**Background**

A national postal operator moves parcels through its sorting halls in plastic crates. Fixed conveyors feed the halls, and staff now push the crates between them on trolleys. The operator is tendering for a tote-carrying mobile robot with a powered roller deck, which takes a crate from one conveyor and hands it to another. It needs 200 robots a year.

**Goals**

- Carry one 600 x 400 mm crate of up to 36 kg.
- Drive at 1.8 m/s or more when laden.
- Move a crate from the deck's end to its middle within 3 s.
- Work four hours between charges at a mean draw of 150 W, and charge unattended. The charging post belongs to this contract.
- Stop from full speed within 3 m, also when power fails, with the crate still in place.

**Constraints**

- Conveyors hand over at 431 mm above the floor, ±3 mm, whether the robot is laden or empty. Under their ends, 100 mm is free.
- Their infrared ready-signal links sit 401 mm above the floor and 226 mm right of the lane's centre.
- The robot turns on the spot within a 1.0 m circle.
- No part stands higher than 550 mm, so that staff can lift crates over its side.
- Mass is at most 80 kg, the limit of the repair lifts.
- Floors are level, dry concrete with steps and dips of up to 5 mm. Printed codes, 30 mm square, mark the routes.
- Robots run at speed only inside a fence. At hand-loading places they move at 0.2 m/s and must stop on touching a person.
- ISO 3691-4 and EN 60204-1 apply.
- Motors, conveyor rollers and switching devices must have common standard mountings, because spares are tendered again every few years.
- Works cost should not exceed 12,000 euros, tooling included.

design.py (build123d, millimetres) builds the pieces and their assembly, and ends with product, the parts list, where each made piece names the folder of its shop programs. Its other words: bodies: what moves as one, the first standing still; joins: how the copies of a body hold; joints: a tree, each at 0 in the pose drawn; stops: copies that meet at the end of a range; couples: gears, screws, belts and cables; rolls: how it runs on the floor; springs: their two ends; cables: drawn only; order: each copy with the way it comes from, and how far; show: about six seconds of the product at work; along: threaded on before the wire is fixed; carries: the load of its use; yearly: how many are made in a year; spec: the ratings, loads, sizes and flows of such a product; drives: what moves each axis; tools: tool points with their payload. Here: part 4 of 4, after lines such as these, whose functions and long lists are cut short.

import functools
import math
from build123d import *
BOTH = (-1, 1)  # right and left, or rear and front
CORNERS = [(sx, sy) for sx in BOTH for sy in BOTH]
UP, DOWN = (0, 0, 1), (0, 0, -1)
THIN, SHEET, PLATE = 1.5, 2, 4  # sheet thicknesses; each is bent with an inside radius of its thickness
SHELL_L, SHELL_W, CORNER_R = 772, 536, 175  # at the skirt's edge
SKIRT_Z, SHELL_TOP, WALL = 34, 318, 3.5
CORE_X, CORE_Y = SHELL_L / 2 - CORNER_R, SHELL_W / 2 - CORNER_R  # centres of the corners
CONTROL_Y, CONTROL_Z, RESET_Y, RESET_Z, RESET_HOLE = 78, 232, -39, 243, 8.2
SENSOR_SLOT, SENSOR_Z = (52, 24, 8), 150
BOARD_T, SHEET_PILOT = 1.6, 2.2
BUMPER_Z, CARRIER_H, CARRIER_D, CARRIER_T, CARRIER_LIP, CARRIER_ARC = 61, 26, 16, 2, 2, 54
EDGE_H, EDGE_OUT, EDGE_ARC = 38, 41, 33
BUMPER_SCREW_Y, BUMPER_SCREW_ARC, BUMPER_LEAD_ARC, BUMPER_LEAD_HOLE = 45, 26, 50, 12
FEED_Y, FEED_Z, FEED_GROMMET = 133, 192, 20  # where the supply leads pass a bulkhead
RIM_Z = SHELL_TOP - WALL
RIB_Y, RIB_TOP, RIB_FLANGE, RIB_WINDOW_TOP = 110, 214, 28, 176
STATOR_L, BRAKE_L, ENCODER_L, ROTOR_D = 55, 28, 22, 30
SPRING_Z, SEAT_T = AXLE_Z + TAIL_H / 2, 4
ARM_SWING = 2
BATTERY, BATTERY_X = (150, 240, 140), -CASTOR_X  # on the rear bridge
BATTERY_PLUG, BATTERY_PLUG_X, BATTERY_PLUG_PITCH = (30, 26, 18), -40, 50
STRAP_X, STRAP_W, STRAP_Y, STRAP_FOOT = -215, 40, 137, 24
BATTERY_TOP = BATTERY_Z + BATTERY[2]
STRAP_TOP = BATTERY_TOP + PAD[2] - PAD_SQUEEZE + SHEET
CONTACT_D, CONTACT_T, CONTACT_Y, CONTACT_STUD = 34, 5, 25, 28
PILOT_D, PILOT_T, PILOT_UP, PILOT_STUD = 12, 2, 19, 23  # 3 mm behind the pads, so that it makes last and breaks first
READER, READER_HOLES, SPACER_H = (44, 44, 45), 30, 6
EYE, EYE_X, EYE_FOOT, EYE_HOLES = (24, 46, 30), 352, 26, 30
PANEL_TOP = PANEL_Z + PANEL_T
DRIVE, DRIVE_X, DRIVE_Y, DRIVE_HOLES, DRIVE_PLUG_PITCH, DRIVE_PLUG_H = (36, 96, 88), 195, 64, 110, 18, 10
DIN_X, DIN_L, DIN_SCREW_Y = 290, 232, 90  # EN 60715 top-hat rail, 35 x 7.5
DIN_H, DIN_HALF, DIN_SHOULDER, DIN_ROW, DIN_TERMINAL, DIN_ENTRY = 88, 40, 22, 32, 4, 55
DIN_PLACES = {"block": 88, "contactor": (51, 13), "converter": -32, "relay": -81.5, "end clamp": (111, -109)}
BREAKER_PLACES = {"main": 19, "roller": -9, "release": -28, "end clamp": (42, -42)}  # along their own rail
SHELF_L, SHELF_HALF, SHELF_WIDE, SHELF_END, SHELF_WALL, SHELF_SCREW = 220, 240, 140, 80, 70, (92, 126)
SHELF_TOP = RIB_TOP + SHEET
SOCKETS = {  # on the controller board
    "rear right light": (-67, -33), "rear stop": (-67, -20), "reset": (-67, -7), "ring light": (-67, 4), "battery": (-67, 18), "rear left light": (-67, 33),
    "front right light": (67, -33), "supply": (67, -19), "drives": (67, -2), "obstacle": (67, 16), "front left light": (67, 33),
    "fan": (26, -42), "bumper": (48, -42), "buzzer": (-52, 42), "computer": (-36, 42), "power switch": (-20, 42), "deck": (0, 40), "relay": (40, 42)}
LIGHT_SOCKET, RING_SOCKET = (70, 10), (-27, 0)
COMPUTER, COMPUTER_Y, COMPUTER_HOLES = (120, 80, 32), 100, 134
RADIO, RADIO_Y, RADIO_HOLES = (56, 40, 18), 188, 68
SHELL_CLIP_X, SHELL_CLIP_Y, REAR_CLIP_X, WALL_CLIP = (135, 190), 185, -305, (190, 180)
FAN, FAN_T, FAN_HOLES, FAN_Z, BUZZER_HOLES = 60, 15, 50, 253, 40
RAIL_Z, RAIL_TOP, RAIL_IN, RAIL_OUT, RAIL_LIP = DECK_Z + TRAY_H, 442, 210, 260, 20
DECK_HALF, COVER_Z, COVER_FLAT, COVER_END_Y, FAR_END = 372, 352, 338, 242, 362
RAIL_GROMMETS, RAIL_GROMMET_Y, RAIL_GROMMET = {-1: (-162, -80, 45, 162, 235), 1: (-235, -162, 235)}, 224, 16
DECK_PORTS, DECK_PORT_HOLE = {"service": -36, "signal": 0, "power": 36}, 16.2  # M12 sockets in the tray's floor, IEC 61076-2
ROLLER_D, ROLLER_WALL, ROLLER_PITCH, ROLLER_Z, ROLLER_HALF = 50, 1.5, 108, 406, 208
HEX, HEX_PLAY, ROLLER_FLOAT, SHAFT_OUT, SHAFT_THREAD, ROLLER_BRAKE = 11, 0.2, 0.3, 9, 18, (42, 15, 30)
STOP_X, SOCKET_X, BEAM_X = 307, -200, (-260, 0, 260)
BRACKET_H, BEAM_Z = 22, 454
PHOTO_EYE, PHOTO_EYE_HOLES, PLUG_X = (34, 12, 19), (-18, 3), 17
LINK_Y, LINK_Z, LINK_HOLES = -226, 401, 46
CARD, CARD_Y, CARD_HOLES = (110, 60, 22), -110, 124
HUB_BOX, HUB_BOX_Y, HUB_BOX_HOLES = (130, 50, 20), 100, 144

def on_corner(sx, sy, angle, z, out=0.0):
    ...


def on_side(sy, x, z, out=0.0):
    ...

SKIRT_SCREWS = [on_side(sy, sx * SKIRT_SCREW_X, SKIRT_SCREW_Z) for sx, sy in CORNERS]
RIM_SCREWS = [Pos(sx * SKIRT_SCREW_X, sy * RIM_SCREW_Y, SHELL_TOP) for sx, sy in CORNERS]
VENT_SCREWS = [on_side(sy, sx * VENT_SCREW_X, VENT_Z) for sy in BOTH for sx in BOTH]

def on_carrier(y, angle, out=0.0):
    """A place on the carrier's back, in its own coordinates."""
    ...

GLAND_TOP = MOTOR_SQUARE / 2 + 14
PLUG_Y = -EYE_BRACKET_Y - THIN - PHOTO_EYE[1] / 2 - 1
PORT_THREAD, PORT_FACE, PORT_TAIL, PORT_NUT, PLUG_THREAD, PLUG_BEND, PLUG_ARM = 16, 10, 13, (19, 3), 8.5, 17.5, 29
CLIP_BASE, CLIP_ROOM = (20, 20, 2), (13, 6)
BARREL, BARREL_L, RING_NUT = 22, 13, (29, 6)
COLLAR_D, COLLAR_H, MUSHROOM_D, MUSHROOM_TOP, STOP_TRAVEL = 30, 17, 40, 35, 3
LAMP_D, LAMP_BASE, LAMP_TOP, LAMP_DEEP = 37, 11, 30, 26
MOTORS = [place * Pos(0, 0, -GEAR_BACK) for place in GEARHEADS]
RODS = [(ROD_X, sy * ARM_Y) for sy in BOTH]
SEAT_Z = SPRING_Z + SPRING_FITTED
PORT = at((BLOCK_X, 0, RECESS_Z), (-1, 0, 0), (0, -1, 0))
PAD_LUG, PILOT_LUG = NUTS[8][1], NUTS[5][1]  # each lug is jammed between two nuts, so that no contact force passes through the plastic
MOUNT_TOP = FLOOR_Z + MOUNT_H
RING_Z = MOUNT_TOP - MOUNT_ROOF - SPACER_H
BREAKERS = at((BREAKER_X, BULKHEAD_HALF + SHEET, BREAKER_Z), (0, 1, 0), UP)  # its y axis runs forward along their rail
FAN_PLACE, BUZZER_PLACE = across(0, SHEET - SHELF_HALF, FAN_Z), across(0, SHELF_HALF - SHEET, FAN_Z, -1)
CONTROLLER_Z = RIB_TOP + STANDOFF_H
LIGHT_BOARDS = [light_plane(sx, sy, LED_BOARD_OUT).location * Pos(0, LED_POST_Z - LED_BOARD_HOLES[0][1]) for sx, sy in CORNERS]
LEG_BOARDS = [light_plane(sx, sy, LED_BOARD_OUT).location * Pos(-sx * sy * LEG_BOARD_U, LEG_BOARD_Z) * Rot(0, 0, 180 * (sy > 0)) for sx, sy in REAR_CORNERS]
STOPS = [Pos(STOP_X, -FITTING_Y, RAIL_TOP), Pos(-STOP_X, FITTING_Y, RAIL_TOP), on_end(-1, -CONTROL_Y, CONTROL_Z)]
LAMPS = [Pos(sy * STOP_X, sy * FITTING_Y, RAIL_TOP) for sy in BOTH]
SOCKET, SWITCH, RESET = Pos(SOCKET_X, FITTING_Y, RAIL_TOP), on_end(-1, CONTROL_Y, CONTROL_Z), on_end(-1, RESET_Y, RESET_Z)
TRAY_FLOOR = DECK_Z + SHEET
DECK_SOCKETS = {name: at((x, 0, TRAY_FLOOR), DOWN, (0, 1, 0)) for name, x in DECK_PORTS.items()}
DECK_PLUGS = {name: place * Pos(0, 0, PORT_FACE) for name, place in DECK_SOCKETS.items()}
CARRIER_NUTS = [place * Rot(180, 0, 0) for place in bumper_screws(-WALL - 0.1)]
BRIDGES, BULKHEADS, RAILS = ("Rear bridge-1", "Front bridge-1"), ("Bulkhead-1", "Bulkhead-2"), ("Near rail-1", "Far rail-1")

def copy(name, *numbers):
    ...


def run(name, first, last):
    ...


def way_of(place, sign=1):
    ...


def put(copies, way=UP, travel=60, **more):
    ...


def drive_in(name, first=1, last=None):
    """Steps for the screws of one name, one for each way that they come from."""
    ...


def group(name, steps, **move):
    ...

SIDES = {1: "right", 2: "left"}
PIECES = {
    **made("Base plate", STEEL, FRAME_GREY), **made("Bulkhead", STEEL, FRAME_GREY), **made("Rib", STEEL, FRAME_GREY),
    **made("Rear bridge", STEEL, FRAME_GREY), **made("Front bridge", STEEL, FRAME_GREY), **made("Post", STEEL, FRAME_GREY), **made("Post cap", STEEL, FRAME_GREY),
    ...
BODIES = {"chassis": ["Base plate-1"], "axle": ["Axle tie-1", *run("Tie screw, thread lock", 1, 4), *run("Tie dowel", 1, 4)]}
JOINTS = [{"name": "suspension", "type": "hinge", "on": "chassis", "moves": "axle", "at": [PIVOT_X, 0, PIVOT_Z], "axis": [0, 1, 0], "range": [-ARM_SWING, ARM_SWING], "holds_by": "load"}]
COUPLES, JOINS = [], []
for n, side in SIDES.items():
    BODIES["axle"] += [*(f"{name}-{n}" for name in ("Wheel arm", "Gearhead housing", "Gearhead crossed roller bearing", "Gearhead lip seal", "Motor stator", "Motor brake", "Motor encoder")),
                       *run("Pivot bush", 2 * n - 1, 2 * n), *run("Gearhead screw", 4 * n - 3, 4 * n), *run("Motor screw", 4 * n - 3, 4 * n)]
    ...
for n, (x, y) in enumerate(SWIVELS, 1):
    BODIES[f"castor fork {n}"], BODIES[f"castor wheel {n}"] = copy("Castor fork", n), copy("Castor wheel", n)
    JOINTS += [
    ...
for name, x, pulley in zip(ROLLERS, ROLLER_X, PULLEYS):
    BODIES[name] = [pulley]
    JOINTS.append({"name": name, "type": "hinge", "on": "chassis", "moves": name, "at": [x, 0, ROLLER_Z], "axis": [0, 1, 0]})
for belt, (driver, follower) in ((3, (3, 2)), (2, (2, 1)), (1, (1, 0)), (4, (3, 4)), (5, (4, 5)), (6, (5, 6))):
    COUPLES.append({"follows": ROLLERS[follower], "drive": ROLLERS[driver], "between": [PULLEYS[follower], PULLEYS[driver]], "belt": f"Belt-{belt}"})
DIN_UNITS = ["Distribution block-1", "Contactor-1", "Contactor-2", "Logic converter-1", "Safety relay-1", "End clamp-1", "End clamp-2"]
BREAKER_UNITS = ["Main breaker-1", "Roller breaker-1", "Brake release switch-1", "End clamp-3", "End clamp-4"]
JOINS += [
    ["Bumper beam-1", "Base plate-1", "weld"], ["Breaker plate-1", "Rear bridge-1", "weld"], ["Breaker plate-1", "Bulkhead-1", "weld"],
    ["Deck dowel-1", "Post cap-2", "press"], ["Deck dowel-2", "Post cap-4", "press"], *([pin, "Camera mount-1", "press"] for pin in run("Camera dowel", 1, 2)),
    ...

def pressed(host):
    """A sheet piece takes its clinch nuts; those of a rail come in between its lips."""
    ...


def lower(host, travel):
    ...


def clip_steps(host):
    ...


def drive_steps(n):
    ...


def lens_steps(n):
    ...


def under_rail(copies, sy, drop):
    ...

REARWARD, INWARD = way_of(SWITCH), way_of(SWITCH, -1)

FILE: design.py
# Chassis and tray are coated between welding and fitting out, and each harness is laid before the shell or deck covers it; neither is a step here
ORDER = [
    {"put": ["Base plate-1"]}, *(step for host in BRIDGES for step in lower(host, 60)), put(run("Post", 1, 4)), put(run("Post cap", 1, 4)),
    *(step for host in (*run("Rib", 1, 2), *BULKHEADS) for step in lower(host, 300)),
    *group("breaker plate", pressed("Breaker plate-1"), **{"from": [0, 1, 0], "travel": 60}), put(["Bumper beam-1"], (1, 0, 0), 60),
    put(run("Deck dowel", 1, 2), UP, 15), put(["Bulkhead grommet-1"], (1, 0, 0), 10), *clip_steps("Rib-2"),
    *(put([f"Castor {part}-{n}" for part in ("plate", "fork", "wheel")], DOWN, 100) for n in range(1, 5)), *drive_in("Castor screw, thread lock"),
    put(["Static strap-1"], DOWN, 20), *drive_in("Earth screw, thread lock"),
    put(run("Stop post", 1, 2)), *drive_in("Stop post screw, thread lock"), put(run("Rubber stop", 1, 2), UP, 20),
    *drive_steps(1), *drive_steps(2),
    *(step for host in run("Skirt bracket", 1, 4) for step in lower(host, 40)), *drive_in("Skirt bracket screw, thread lock"),
    put(["Breaker rail-1"], (0, 1, 0), 20), *drive_in("Breaker rail screw, thread lock"), put(BREAKER_UNITS, (0, 1, 0), 30),
    put(["Code window-1"], UP, 140),
    *group("camera", [{"put": ["Camera mount-1"]}, put(run("Camera dowel", 1, 2), DOWN, 15), put(["Code reader-1"], UP, 20), put(run("Ring light spacer", 1, 4), DOWN, 70),
                      put(["Ring light board-1"], DOWN, 70), put(run("Ring light spacer", 5, 8), DOWN, 70), put(["Ring light polariser-1"], DOWN, 70), *drive_in("Reader screw")], **{"from": list(UP), "travel": 300}),
    *drive_in("Camera mount screw, thread lock"),
    put(["Battery cradle-1"], UP, 300), *drive_in("Cradle screw, thread lock"), put(["Battery mat-1"], UP, 300),
    *group("charging port", [{"put": ["Charge block-1"]}, put([*run("Charge pad", 1, 2), "Charge pilot-1"], (-1, 0, 0), 40), put([*run("Charge pad nut", 1, 2), "Charge pilot nut-1"], (1, 0, 0), 25),
                             put([*run("Charge lug", 1, 2), "Pilot lug-1"], (1, 0, 0), 20), put([*run("Charge pad nut", 3, 4), "Charge pilot nut-2"], (1, 0, 0), 20),
                             put(["Port bracket-1"], (1, 0, 0), 60), *drive_in("Charge block screw, thread lock")], **{"from": [-1, 0, 0], "travel": 60}),
    *group("obstacle sensor", [{"put": ["Sensor bracket-1"]}, put(["Obstacle sensor-1"], (1, 0, 0), 20), *drive_in("Obstacle sensor screw, nylon patch lock")], **{"from": list(UP), "travel": 60}),
    *drive_in("Bracket screw, thread lock"),
    put(run("Damper", 1, 4), UP, 20),
    *group("electronics", [*pressed("Electronics plate-1"), put(run("Servo drive", 1, 2)), *drive_in("Drive screw, thread lock"), put(["Mounting rail-1"]), *drive_in("Mounting rail screw, thread lock"), put(DIN_UNITS, UP, 30)],
           **{"from": list(UP), "travel": 260}),
    *drive_in("Damper screw, thread lock"),
    put(["Battery-1"], UP, 300), *group("strap", [{"put": ["Battery strap-1"]}, put(run("Battery pad", 1, 2), DOWN, 160)], **{"from": list(UP), "travel": 230}), *drive_in("Strap screw, thread lock"),
    *clip_steps("Battery strap-1"),
    *group("shelf", [*pressed("Shelf-1"), put(run("Controller standoff", 1, 4), DOWN, 12), put(["Fan-1"], (0, 1, 0), 20), *drive_in("Fan screw"), put(run("Fan nut", 1, 4), (0, -1, 0), 12),
                     put(["Buzzer-1"], (0, -1, 0), 20), *drive_in("Buzzer screw, nylon patch lock"),
                     put(["Controller board-1", "Navigation computer-1", "Radio-1"], UP, 80), *drive_in("Controller screw, thread lock"), *drive_in("Computer screw, nylon patch lock")], **{"from": list(UP), "travel": 130}),
    *drive_in("Shelf screw, thread lock"),
    *group("shell", [
        {"put": ["Shell-1"]}, *(step for n in range(1, 5) for step in lens_steps(n)),
        *(put(copy("Mesh", n), way_of(VENT_SCREWS[2 * n - 1], -1), 20) for n in SIDES), *drive_in("Mesh screw"), *(put(copy("Mesh nut", n), way_of(place, -1), 12) for n, place in enumerate(VENT_SCREWS, 1)),
        put(["Bumper carrier-1"], (1, 0, 0), 100), *drive_in("Bumper screw"), *(put(copy("Bumper nut", n), way_of(place), 12) for n, place in enumerate(CARRIER_NUTS, 1)),
        put(["Bumper grommet-1"], way_of(on_carrier(-CORE_Y, -BUMPER_LEAD_ARC)), 25), put(["Bumper edge-1"], (1, 0, 0), 60),
        put(["Stop button body-3", "Stop button head-3"], REARWARD, 30), put(["Power switch-1", "Reset button-1"], REARWARD, 35),
        put([*run("Ring nut", 6, 7), "Reset button nut-1"], INWARD, 30), put(["Stop button contacts-3"], INWARD, 20),
        *clip_steps("Shell-1"), put(["Hatch seal-1", *run("Post seal", 1, 4)], UP, 10),
    ], **{"from": list(UP), "travel": 320}),
    *(put(copy("Shell washer", k), way_of(place), 10) for k, place in enumerate(SKIRT_SCREWS + RIM_SCREWS, 1)), *drive_in("Shell screw, nylon patch lock"),
    *group("deck", [
        *pressed("Deck tray-1"), put(run("Deck bearer", 1, 2), UP, 40), put([f"Deck {port} socket-1" for port in DECK_PORTS], UP, 15), put(run("Deck socket nut", 1, 3), DOWN, 12),
        put(["Roller driver-1", "Deck junction box-1"]), *clip_steps("Deck tray-1"), *drive_in("Card screw, nylon patch lock"),
        *group("near rail", [*pressed("Near rail-1"), put(run("Rail grommet", 1, 5), DOWN, 25), put(run("Rail grommet", 9, 11), UP, 10)], **{"from": list(UP), "travel": 40}),
        *drive_in("Rail screw, thread lock", 1, 4), put(["Torque plate-1"], (0, -1, 0), 60), *drive_in("Torque plate screw, thread lock"),
        # The rollers lie on a bench block until the far rail takes their shafts. The endless belts are drawn over their free ends, and the finger plates slide in through the belts.
        put([f"Motor roller {part}-1" for part in ("tube", "motor", "brake")], (0, 1, 0), 30), *(put([f"Roller tube-{n}", f"Roller shaft-{n}"], (0, 1, 0), 30) for n in range(1, 7)),
        {"put": run("Belt", 1, 6), "in_place": "threaded"}, put([*run("Finger plate", 1, 4), *run("End finger plate", 1, 2)], (0, 1, 0), 430),
        *group("far rail", pressed("Far rail-1"), **{"from": [0, 1, 0], "travel": 60}), {"put": run("Rail grommet", 6, 8), "path": [[0, 0, 26], [0, 60, 0]]},
        *drive_in("Rail screw, thread lock", 5, 8), *drive_in("Finger plate screw"), *drive_in("Roller screw, thread lock"),
        *(step for host in (*run("Photo eye bracket", 1, 3), *run("Reflector bracket", 1, 3)) for step in lower(host, 20)), *drive_in("Beam bracket screw, thread lock"),
        *({"put": [f"Photo eye-{n}", f"Photo eye plug-{n}"], "path": [[0, -1.5, 0], [0, 0, 30]]} for n in (1, 2, 3)), *drive_in("Photo eye screw, nylon patch lock"), put(run("Reflector", 1, 3), UP, 30), *drive_in("Reflector screw, nylon patch lock"),
        *(put([f"Stop button body-{n}", f"Stop button head-{n}"], UP, 20) for n in SIDES), *(put([f"Lamp base-{n}", f"Lamp dome-{n}"], UP, 30) for n in SIDES), put(["Service socket-1"], UP, 30),
        under_rail(copy("Ring nut", 1, 3), -1, 26), under_rail(copy("Ring nut", 2, 4, 5), 1, 26), under_rail(copy("Stop button contacts", 1), -1, 12), under_rail(copy("Stop button contacts", 2), 1, 12),
        *group("near cover", [{"put": ["Near cover-1"]}, put(["Docking link-1"], (-1, 0, 0), 20), *drive_in("Docking link screw, nylon patch lock")], **{"from": [0, -1, 0], "travel": 70}),
        put(["Far cover-1"], (0, 1, 0), 70), *drive_in("Cover screw, thread lock"),
        put([f"Deck {port} plug-1" for port in DECK_PORTS], DOWN, 15),  # while the deck hangs over the hatch
    ], **{"from": list(UP), "travel": 120}),
    *drive_in("Deck bolt, thread lock"),
]

# ---------------------------------------------------------------- harnesses

BEND = 3.5  # bend radius, in cable diameters


def cable(d, colour, *corners, loop_from=None):
    """A cable led round corners. loop_from is a place on a moving body, from which it loops freely to the first corner."""
    points = [Vector(corner) for corner in corners]
    ways = [(b - a).normalized() for a, b in zip(points, points[1:])]
    marks = [(points[0], ways[0])]
    for point, a, b in zip(points[1:], ways, ways[1:]):
        reach = BEND * d * math.tan(math.radians(a.get_angle(b)) / 2)
        marks += [(point - a * reach, a), (point + b * reach, b)]
    through = [["chassis", [round(v, 2) for v in point], [round(v, 4) for v in way]] for point, way in [*marks, (points[-1], ways[-1])]]
    return {"d": d, "finish": f"{colour} rubber", "through": [loop_from] * bool(loop_from) + through}


def hop(d, colour, start, end, z, *via):
    """Up from one terminal, across at a height, and down to the other."""
    return cable(d, colour, start, *((x, y, z) for x, y, *_ in (start, *via, end)), end)


def socket(name):
    return (*SOCKETS[name], CONTROLLER_Z + BOARD_T)


def down_to(end, z):
    return (*end[:2], z), end


def terminal(row, y, dx=0):
    """On the units of the mounting rail: row -1 is the rear one."""
    return DIN_X + row * DIN_ROW + dx, y, PANEL_TOP + DIN_H - DIN_SHOULDER + DIN_TERMINAL


def relay_entry(y):
    """A wire's way into the rear face of the safety relay."""
    return DIN_X - DIN_HALF, RELAY_Y + y, PANEL_TOP + DIN_ENTRY


def breaker_entry(name, row, along=0, out=0):
    """A wire's way into a unit on the breaker rail: row 1 is from above."""
    return spot(BREAKERS, row * DIN_HALF, BREAKER_PLACES[name] + along, DIN_ENTRY + out)


def drive_plug(sy, k, dx=0, dy=0):
    """From the outside inward: supply, motor, encoder, stop circuit, bus."""
    return DRIVE_X + dx, sy * (DRIVE_Y + (2 - k) * DRIVE_PLUG_PITCH + dy), PANEL_TOP + DRIVE[2] + DRIVE_PLUG_H


def battery_plug(k, dx=0, dy=0):
    """From the right: signal, charge, load."""
    return BATTERY_X + BATTERY_PLUG_X + dx, (k - 1) * BATTERY_PLUG_PITCH + dy, BATTERY_TOP + BATTERY_PLUG[2]


def spot(place, x=0, y=0, z=0):
    return tuple((place * Pos(x, y, z)).position)


def battery_lead(colour, side):
    """From the pack through the saddle on its strap to the main breaker."""
    x, z = STRAP_X + 3 * side, STRAP_TOP + IN_CLIP
    start = battery_plug(2, 0, -6 * side)
    return cable(5, colour, *down_to(start, 280)[::-1], (x - 25, start[1], 280), (x, start[1] + 22, z), (x, 135 - 2 * side, z), *down_to(breaker_entry("main", 1, 9 * side), z))


def rib_lead(d, colour, start, low, riser, lane, hole, *rest):
    """From the breaker rail under its plate, up to a lane in the left rib's saddles, and through the front bulkhead's grommet."""
    y, z = FEED_Y + 3.4 * hole[0], FEED_Z + 3.4 * hole[1]
    return cable(d, colour, *down_to(start, low)[::-1], (riser, 178, low), (riser, lane[0], low), (riser, *lane), (100, *lane), (140, y, z), (185, y, z), *rest)


def tap_wire(colour, side):
    """From the main breaker's outlet round the end of the rail to the roller breaker's inlet."""
    start, end = breaker_entry("main", -1, 9 * side, 4 * side - 14), breaker_entry("roller", 1, 4.5 * side, 4 * side - 14)
    return cable(2.5, colour, *down_to(start, 108)[::-1], (-232, start[1], 108), (-232, start[1], 212), *down_to(end, 212))


def motor_cable(n, d, colour, k, along):
    """From a gland on the motor, in a flex loop, to a plug of its drive."""
    sy, end = BOTH[n - 1], drive_plug(BOTH[n - 1], k)
    gland = spot(MOTORS[n - 1], 0, GLAND_TOP, -along)
    return cable(d, colour, (80, gland[1], 166), (100, gland[1], 150), (140, end[1], 150), (140, end[1], 238), *down_to(end, 238), loop_from=["axle", list(gland), list(UP)])


def shell_lead(d, colour, name, lane, turn_x, z, *start):
    """Lies in the saddles under the shell's top and comes down with it; it is then plugged in through the hatch."""
    end = socket(name)
    return cable(d, colour, *start, (turn_x, math.copysign(SHELL_CLIP_Y + lane, start[-1][1]), LEAD_Z), *down_to(end, z))


def light_cable(n, lane):
    (sx, sy), place = CORNERS[n], LIGHT_BOARDS[n]
    start, inside, top = (spot(place, sx * sy * LIGHT_SOCKET[0], LIGHT_SOCKET[1], -deep) for deep in (0, 18, 26))
    name = f"{'rear' if sx < 0 else 'front'} {'right' if sy < 0 else 'left'} light"
    return shell_lead(4, "grey", name, lane, SOCKETS[name][0], 262, start, inside, (*top[:2], LEAD_Z), (sx * 212, sy * (SHELL_CLIP_Y + lane), LEAD_Z))


def leg_link(n):
    """A two-core lead from a light board's second socket to its leg board."""
    (sx, sy), bar, leg = CORNERS[n], LIGHT_BOARDS[n], LEG_BOARDS[n]
    return cable(4, "grey", *(spot(bar, -sx * sy * LIGHT_SOCKET[0], LIGHT_SOCKET[1], -deep) for deep in (0, 15)), spot(leg, 0, 0, -15), spot(leg))


def rear_lead(d, colour, name, sy, lane, turn_x, z, *start):
    """From a button in the shell's rear, inside the post to the saddles at the side."""
    y, x = sy * (CONTROL_Y + lane + 2.2), -230 - lane
    return shell_lead(d, colour, name, lane, turn_x, z, *start, (start[-1][0], y, LEAD_Z), (x, y, LEAD_Z), (x, sy * (SHELL_CLIP_Y + lane), LEAD_Z))


def bumper_cable():
    angles, x = (EDGE_ARC, (EDGE_ARC + BUMPER_LEAD_ARC) / 2, BUMPER_LEAD_ARC), WALL_CLIP[0]
    inside = [on_corner(1, -1, BUMPER_LEAD_ARC, BUMPER_Z, -24), on_corner(1, -1, 70, 100, -14), *(on_side(-1, x, z, -WALL - IN_CLIP) for z in (110, 285))]
    return shell_lead(3, "black", "bumper", 2.2, SOCKETS["bumper"][0], 262, *(spot(on_corner(1, -1, a, BUMPER_Z, 12)) for a in angles), *map(spot, inside),
                      (x, -218, LEAD_Z), (x - 28, -SHELL_CLIP_Y - 2.2, LEAD_Z))


def deck_plug(port):
    return spot(DECK_PLUGS[port], PLUG_ARM, 0, PLUG_BEND)


def deck_socket(port):
    return spot(DECK_SOCKETS[port], 0, 0, -PORT_TAIL)


def deck_cable(d, port_x, lane_y, sy, x, z, end, last=UP, side=0):
    """From the junction box across the tray, up through a rail's grommet, and along the rail at a height."""
    start, low, x = (port_x, HUB_BOX_Y + sy * HUB_BOX[1] / 2), TRAY_FLOOR + CLIP_BASE[2] + 2.5, x + 2 * side
    flat = [start, (port_x, lane_y), (x, lane_y), (x, sy * RAIL_GROMMET_Y)]
    return cable(d, "black", *((*p, low) for p in flat), (x, sy * RAIL_GROMMET_Y, z), *([(*end[:2], z)] if last == UP else []), end)


BLOCK_Y, (FIRST_Y, SECOND_Y), CONVERTER_Y, RELAY_Y = (DIN_PLACES[name] for name in ("block", "contactor", "converter", "relay"))
IN_CLIP = CLIP_BASE[2] + CLIP_ROOM[1] / 2
LEAD_Z, LOOP_Z = RIM_Z - IN_CLIP, deck_plug("signal")[2]
RIB_LANE, FLANGE_LANE = RIB_Y + SHEET + IN_CLIP, RIB_TOP - SHEET - IN_CLIP
NEAR_X, FAR_X = RAIL_GROMMETS[-1], RAIL_GROMMETS[1]
EYE_PLUGS = [(x + PLUG_X, PLUG_Y, BEAM_Z - 9) for x in BEAM_X]
COMPUTER_END, COMPUTER_Z, HUB_SIDE, CARD_SIDE = COMPUTER[0] / 2, SHELF_TOP + 12, HUB_BOX_Y - HUB_BOX[1] / 2, CARD_Y + CARD[1] / 2

# Rails
#   Battery, 25.6 V, 40 A (60 A peak), 6 mm2: pack -> main breaker, the isolator -> distribution block. The power switch wakes the pack's management board.
#   Charge, 29 V, 30 A, 6 mm2: pads -> pack. Its management board keeps the pads dead until the pilot contact is made.
#   Drive, 25.6 V, 2 x 23 A peak: block -> contactor 1 -> contactor 2 -> both servo drives (4 mm2).
#   Roller, 25.6 V, 4 A peak, 2 x 0.75 mm2: main breaker -> 6 A breaker -> an instant contact of the safety relay -> deck plug -> roller driver.
#   The 1 mm2 taps to that breaker and to the fused converter are each under 0.5 m long (EN 60204-1, 7.2.8).
#   Logic, 24 V, 4 A: block -> converter -> controller board (1 A), computer (0.8 A) and safety relay with the contactors' coils and the wheel brakes (1.1 A).
#   5 V and 3.3 V, 0.2 A: regulators on the controller board.
# Loads and inputs
#   Wheel motors and their brakes: each servo drive's power stage and brake output, orange cable (3 x 1.3 + 2 x 0.25 mm2; 10 A, 23 A for 2 s).
#   Wheel encoders: each drive's feedback input, green cable. Drives, pack, obstacle sensor and computer share the controller's CAN bus.
#   Motor roller, its brake and its Hall encoder: roller driver, one cable through the shaft; run and direction come from the controller through the junction box.
#   Three stop buttons and the bumper: two channels in series through the controller board's sockets to the safety relay, as is the reset button.
#   Obstacle sensor: its stop zone opens two outputs to the relay's second input, and its warning zone, a controller input, slows the robot.
#   A trip is a stop of category 1, through the yellow cables. At once the roller's supply opens, so that its brake holds the crate (4 N m for 1.8 at most),
#   and the drives stop at 1 m/s2 into the pack. After 2.5 s the relay opens the contactors, the drives' torque inputs and the supply of the wheel brakes; logic stays on.
#   The brake release switch opens a stop channel and feeds the wheel brakes from the 6 A breaker, so that the robot can be rolled away; with a flat pack, 190 N pushes it against them.
#   The rollers stop 40 mm after a crate has broken the last of the three beams.
#   Fan, buzzer, ring light and corner lights: controller outputs.
#   Code reader, radio and service socket: the computer's powered Ethernet and USB ports.
CABLES = [
    battery_lead("red", -1), battery_lead("black", 1), tap_wire("red", -1), tap_wire("black", 1),
    *(hop(5, colour, spot(PORT, -sy * CONTACT_Y, 18, -PAD_LUG - 3), battery_plug(1, 0, 6 * sy), 282) for sy, colour in ((-1, "black"), (1, "red"))),  # charge pads
    hop(2.5, "yellow", spot(PORT, 0, PILOT_UP + 15, -PILOT_LUG - 3), battery_plug(0, -8, 7), 268),  # pilot
    hop(4, "violet", battery_plug(0, 8), socket("battery"), 272),  # bus, and the power switch's pair
    rib_lead(5, "red", breaker_entry("main", -1, -9), 74, -138, (RIB_LANE, FEED_Z + 3), (-1, 1), (235, 128, 211), *down_to(terminal(1, BLOCK_Y - 9), 211)),
    rib_lead(5, "black", breaker_entry("main", -1, 9), 74, -131, (RIB_LANE, FEED_Z - 3), (-1, -1), (235, 130, 203), *down_to(terminal(1, BLOCK_Y + 9), 203)),
    rib_lead(5, "grey", breaker_entry("roller", -1), 62, -145, (SHELF_SCREW[1] + 4, FLANGE_LANE), (1, -1),
             (222, 137, 172), (230, 100, PANEL_TOP + 3), (230, RELAY_Y - 17, PANEL_TOP + 3), (230, *relay_entry(-17)[1:]), relay_entry(-17)),
    rib_lead(4, "yellow", breaker_entry("release", -1), 54, -151, (SHELF_SCREW[1] - 4, FLANGE_LANE), (1, 1),
             (236, 140, 176), (238, 104, PANEL_TOP + 2.5), (236, RELAY_Y - 6, PANEL_TOP + 2.5), (236, *relay_entry(-6)[1:]), relay_entry(-6)),
    hop(5, "red", terminal(-1, BLOCK_Y - 13, 2), terminal(-1, FIRST_Y - 12, 2), 202),  # block to contactor 1
    hop(5, "red", terminal(1, FIRST_Y - 12, -2), terminal(1, SECOND_Y - 12, -2), 202),  # contactor 1 to contactor 2
    *(hop(4, "red", terminal(-1, SECOND_Y - 12 + 2.2 * sy), drive_plug(sy, 0, 3, -4), 226) for sy in BOTH),  # supply of the drives
    hop(4, "black", terminal(-1, BLOCK_Y + 13, -2), drive_plug(1, 0, 3, 4), 226),
    hop(4, "black", terminal(-1, BLOCK_Y + 7, -2), drive_plug(-1, 0, 3, 4), 236, (228, 40), (228, -104)),
    hop(2.5, "red", terminal(-1, BLOCK_Y - 6, 3), terminal(1, CONVERTER_Y + 19.5, -3), 206),  # supply of the converter
    hop(2.5, "black", terminal(-1, BLOCK_Y + 10, 3), terminal(1, CONVERTER_Y + 6.5, -3), 218, (290, 64), (300, 4)),
    hop(4, "grey", terminal(-1, CONVERTER_Y + 19.5), socket("supply"), 248),
    cable(4, "grey", *down_to(terminal(-1, CONVERTER_Y + 6.5, 2), 266)[::-1], (215, 112, 266), (130, 112, 252), (95, 120, COMPUTER_Z), (COMPUTER_END, 120, COMPUTER_Z)),
    hop(3, "grey", terminal(1, CONVERTER_Y - 19.5, -3), terminal(1, RELAY_Y - 5.6, -3), 196),  # supply of the safety relay
    hop(3, "yellow", terminal(1, FIRST_Y + 12, 3), terminal(1, RELAY_Y + 5.6, 3), 226),  # coils and mirror contacts
    hop(3, "yellow", terminal(1, SECOND_Y + 12, 3), terminal(1, RELAY_Y + 16.9, 3), 212),
    hop(6, "yellow", terminal(-1, RELAY_Y + 16.9), socket("relay"), 258),
    hop(4, "yellow", terminal(-1, RELAY_Y - 5.6), drive_plug(-1, 3), 243), hop(4, "yellow", terminal(-1, RELAY_Y + 5.6, -2), drive_plug(1, 3), 242),  # quick stop, torque off, brake supply
    hop(4, "violet", socket("drives"), drive_plug(-1, 4, -3), 242), hop(4, "violet", drive_plug(-1, 4, 3), drive_plug(1, 4, 3), 226),
    *(motor_cable(n, 7, "orange", 1, STATOR_L + BRAKE_L / 2) for n in SIDES), *(motor_cable(n, 5, "green", 2, STATOR_L + BRAKE_L + ENCODER_L / 2) for n in SIDES),
    hop(5, "black", (EYE_X + EYE[0] / 2, 0, SENSOR_Z + EYE[2] / 2 + 10), socket("obstacle"), 274),
    cable(5, "blue", (READER[0] / 2 + 12, 0, MOUNT_TOP + 30), (122, 0, MOUNT_TOP + 30), (122, 30, COMPUTER_Z), (100, 72, COMPUTER_Z), (COMPUTER_END, 72, COMPUTER_Z)),  # code reader
    cable(4, "grey", *down_to((*RING_SOCKET, RING_Z - BOARD_T), 74)[::-1], (RING_SOCKET[0], 31, 74), (-122, 31, 74), (-122, 4, 246), *down_to(socket("ring light"), 246)),
    cable(4, "violet", *down_to(socket("computer"), 254)[::-1], (-85, 62, 254), (-100, 90, COMPUTER_Z), (-COMPUTER_END, 90, COMPUTER_Z)),
    cable(4, "blue", (0, COMPUTER_Y + COMPUTER[1] / 2, SHELF_TOP + 9), (0, RADIO_Y - RADIO[1] / 2, SHELF_TOP + 9)),  # radio
    cable(3, "grey", spot(FAN_PLACE, -26, 17, FAN_T), *down_to(socket("fan"), FAN_Z + 17)),
    cable(3, "grey", spot(BUZZER_PLACE, -8, 8, 16), spot(BUZZER_PLACE, -8, 8, 40), *down_to(socket("buzzer"), FAN_Z + 8)),
    light_cable(0, 4.4), light_cable(1, 4.4), light_cable(2, -2.2), light_cable(3, 0), leg_link(0), leg_link(1), bumper_cable(),
    rear_lead(4, "yellow", "rear stop", -1, 0, -85, 280, spot(STOPS[2], 0, 19, -BARREL_L - 24)),
    rear_lead(3, "grey", "reset", -1, -4.4, -103, 296, spot(RESET, 0, 0, -18), spot(RESET, 0, 0, -48)),
    rear_lead(3, "grey", "power switch", 1, -2.2, -103, 284, spot(SWITCH, 0, 0, -LAMP_DEEP), spot(SWITCH, 0, 0, -LAMP_DEEP - 18)),
    # The deck's three plugs hang on loops in the hatch, long enough for it to be lifted 120 mm and unplugged.
    cable(6, "grey", deck_plug("signal"), (0, 135, LOOP_Z), (0, 135, 254), *down_to(socket("deck"), 254)),
    cable(5.5, "grey", deck_plug("power"), (DECK_PORTS["power"], 135, LOOP_Z), (100, 135, 276), (100, RELAY_Y - 16.9, 283), *down_to(terminal(-1, RELAY_Y - 16.9), 283)),
    cable(4.5, "blue", deck_plug("service"), (DECK_PORTS["service"], 75, LOOP_Z), (DECK_PORTS["service"], 142, 270), (-104, 142, 270), (-104, 110, COMPUTER_Z), (-COMPUTER_END, 110, COMPUTER_Z)),
    hop(6, "grey", deck_socket("signal"), (0, HUB_BOX_Y, TRAY_FLOOR + HUB_BOX[2]), 368), hop(5.5, "grey", deck_socket("power"), (DECK_PORTS["power"], CARD_Y, TRAY_FLOOR + CARD[2]), 368),
    cable(4.5, "blue", *down_to(deck_socket("service"), 356)[::-1], (FAR_X[1], 140, 356), (FAR_X[1], 200, 332), (FAR_X[1], RAIL_GROMMET_Y, 332), (FAR_X[1], RAIL_GROMMET_Y, 385),
          *down_to(spot(SOCKET, 0, 0, -LAMP_DEEP), 385)),
    cable(4, "grey", (18, HUB_SIDE, 328), (18, CARD_SIDE, 328)),  # run and direction
    cable(5, "black", (NEAR_X[2], CARD_Y - CARD[1] / 2, 328), (NEAR_X[2], -RAIL_GROMMET_Y, 328), (NEAR_X[2], -RAIL_GROMMET_Y, 378), (0, -248, 366), (0, -248, ROLLER_Z), (0, -RAIL_IN - SHAFT_OUT, ROLLER_Z)),  # motor roller
    deck_cable(3.5, -55, 56, -1, NEAR_X[0], 378, spot(LAMPS[0], 0, 0, -LAMP_DEEP), side=-1), deck_cable(3.5, -45, 48, -1, NEAR_X[0], 386, EYE_PLUGS[0], side=1),
    deck_cable(3.5, -35, 30, -1, NEAR_X[1], 378, EYE_PLUGS[1]), deck_cable(3.5, 35, 40, -1, NEAR_X[3], 396, EYE_PLUGS[2], side=-1),
    deck_cable(3.5, 45, 48, -1, NEAR_X[3], 388, (DECK_HALF - THIN - 16, LINK_Y, 388), None, 1), deck_cable(4, 55, 56, -1, NEAR_X[4], 376, spot(STOPS[0], 0, -5, -BARREL_L - 28)),
    deck_cable(4, -50, 175, 1, FAR_X[0], 376, spot(STOPS[1], 0, -5, -BARREL_L - 28)), deck_cable(3.5, 50, 175, 1, FAR_X[2], 380, spot(LAMPS[1], 0, 0, -LAMP_DEEP)),
]

CRATE_TURN = round(math.degrees((DECK_HALF + 300) / (ROLLER_D / 2)))  # brings a 600 mm crate from the deck's end to its middle

product = {
    "name": "Tote-carrying mobile robot with a powered roller deck",
    "yearly": 200,
    "pieces": PIECES,
    "bodies": BODIES,
    "joins": JOINS,
    "joints": JOINTS,
    "stops": [{"joint": "suspension", "at": sign * ARM_SWING, "between": [f"Wheel arm-{n}", f"Rubber stop-{n + 1 + sign}"]} for n in SIDES for sign in BOTH],
    "couples": COUPLES,
    "springs": [{"copy": f"Suspension spring-{n}", "from": ["axle", [*RODS[n - 1], SPRING_Z]], "to": ["chassis", [*RODS[n - 1], SEAT_Z]]} for n in SIDES],
    "rolls": {"along": [1, 0, 0], "wheels": [*([f"{side} wheel", f"Wheel tread-{n}"] for n, side in SIDES.items()), *([f"castor wheel {n}", f"Castor wheel-{n}"] for n in range(1, 5))]},
    # 0.64 N m x 15 x 0.9 at each wheel; the drives limit the peak to 23 A. 200 rpm is 2.1 m/s. The rollers run at 0.3 m/s.
    "drives": [*({"joint": f"{side} wheel", "by": [f"Motor stator-{n}", f"Motor rotor-{n}"], "rated": 8.6, "peak": 20, "speed": 1200, "brake": True} for n, side in SIDES.items()),
               {"joint": "roller 4", "by": ["Motor roller motor-1", "Motor roller tube-1"], "rated": 2, "peak": 4, "speed": 690, "brake": True}],
    # The crate's weight passes through the rollers' bearings into the deck; the motor roller only moves it along, with about 0.7 N m.
    "tools": [{"on": "Deck tray-1", "at": [0, 0, ROLLER_Z + ROLLER_D / 2], "payload_kg": 36}],
    "carries": [{"on": ["Motor roller tube-1", *run("Roller tube", 2, 5)], "newtons": 355}],
    "cables": CABLES,
    "order": ORDER,
    "show": [{"move": {"roll": 400}, "seconds": 1.3}, {"light": True, "seconds": 0.2}, {"move": {"roller 4": -CRATE_TURN}, "seconds": 2.3, "steady": True},
             {"move": {"roll": 0}, "seconds": 1.3}, {"move": {"roller 4": -2 * CRATE_TURN}, "seconds": 2.3, "steady": True}],
    "spec": {"grams": 67000, "size": [845, SHELL_W, RAIL_TOP + MUSHROOM_TOP], "volts": 25.6, "watts": 150, "run_hours": 4},
}
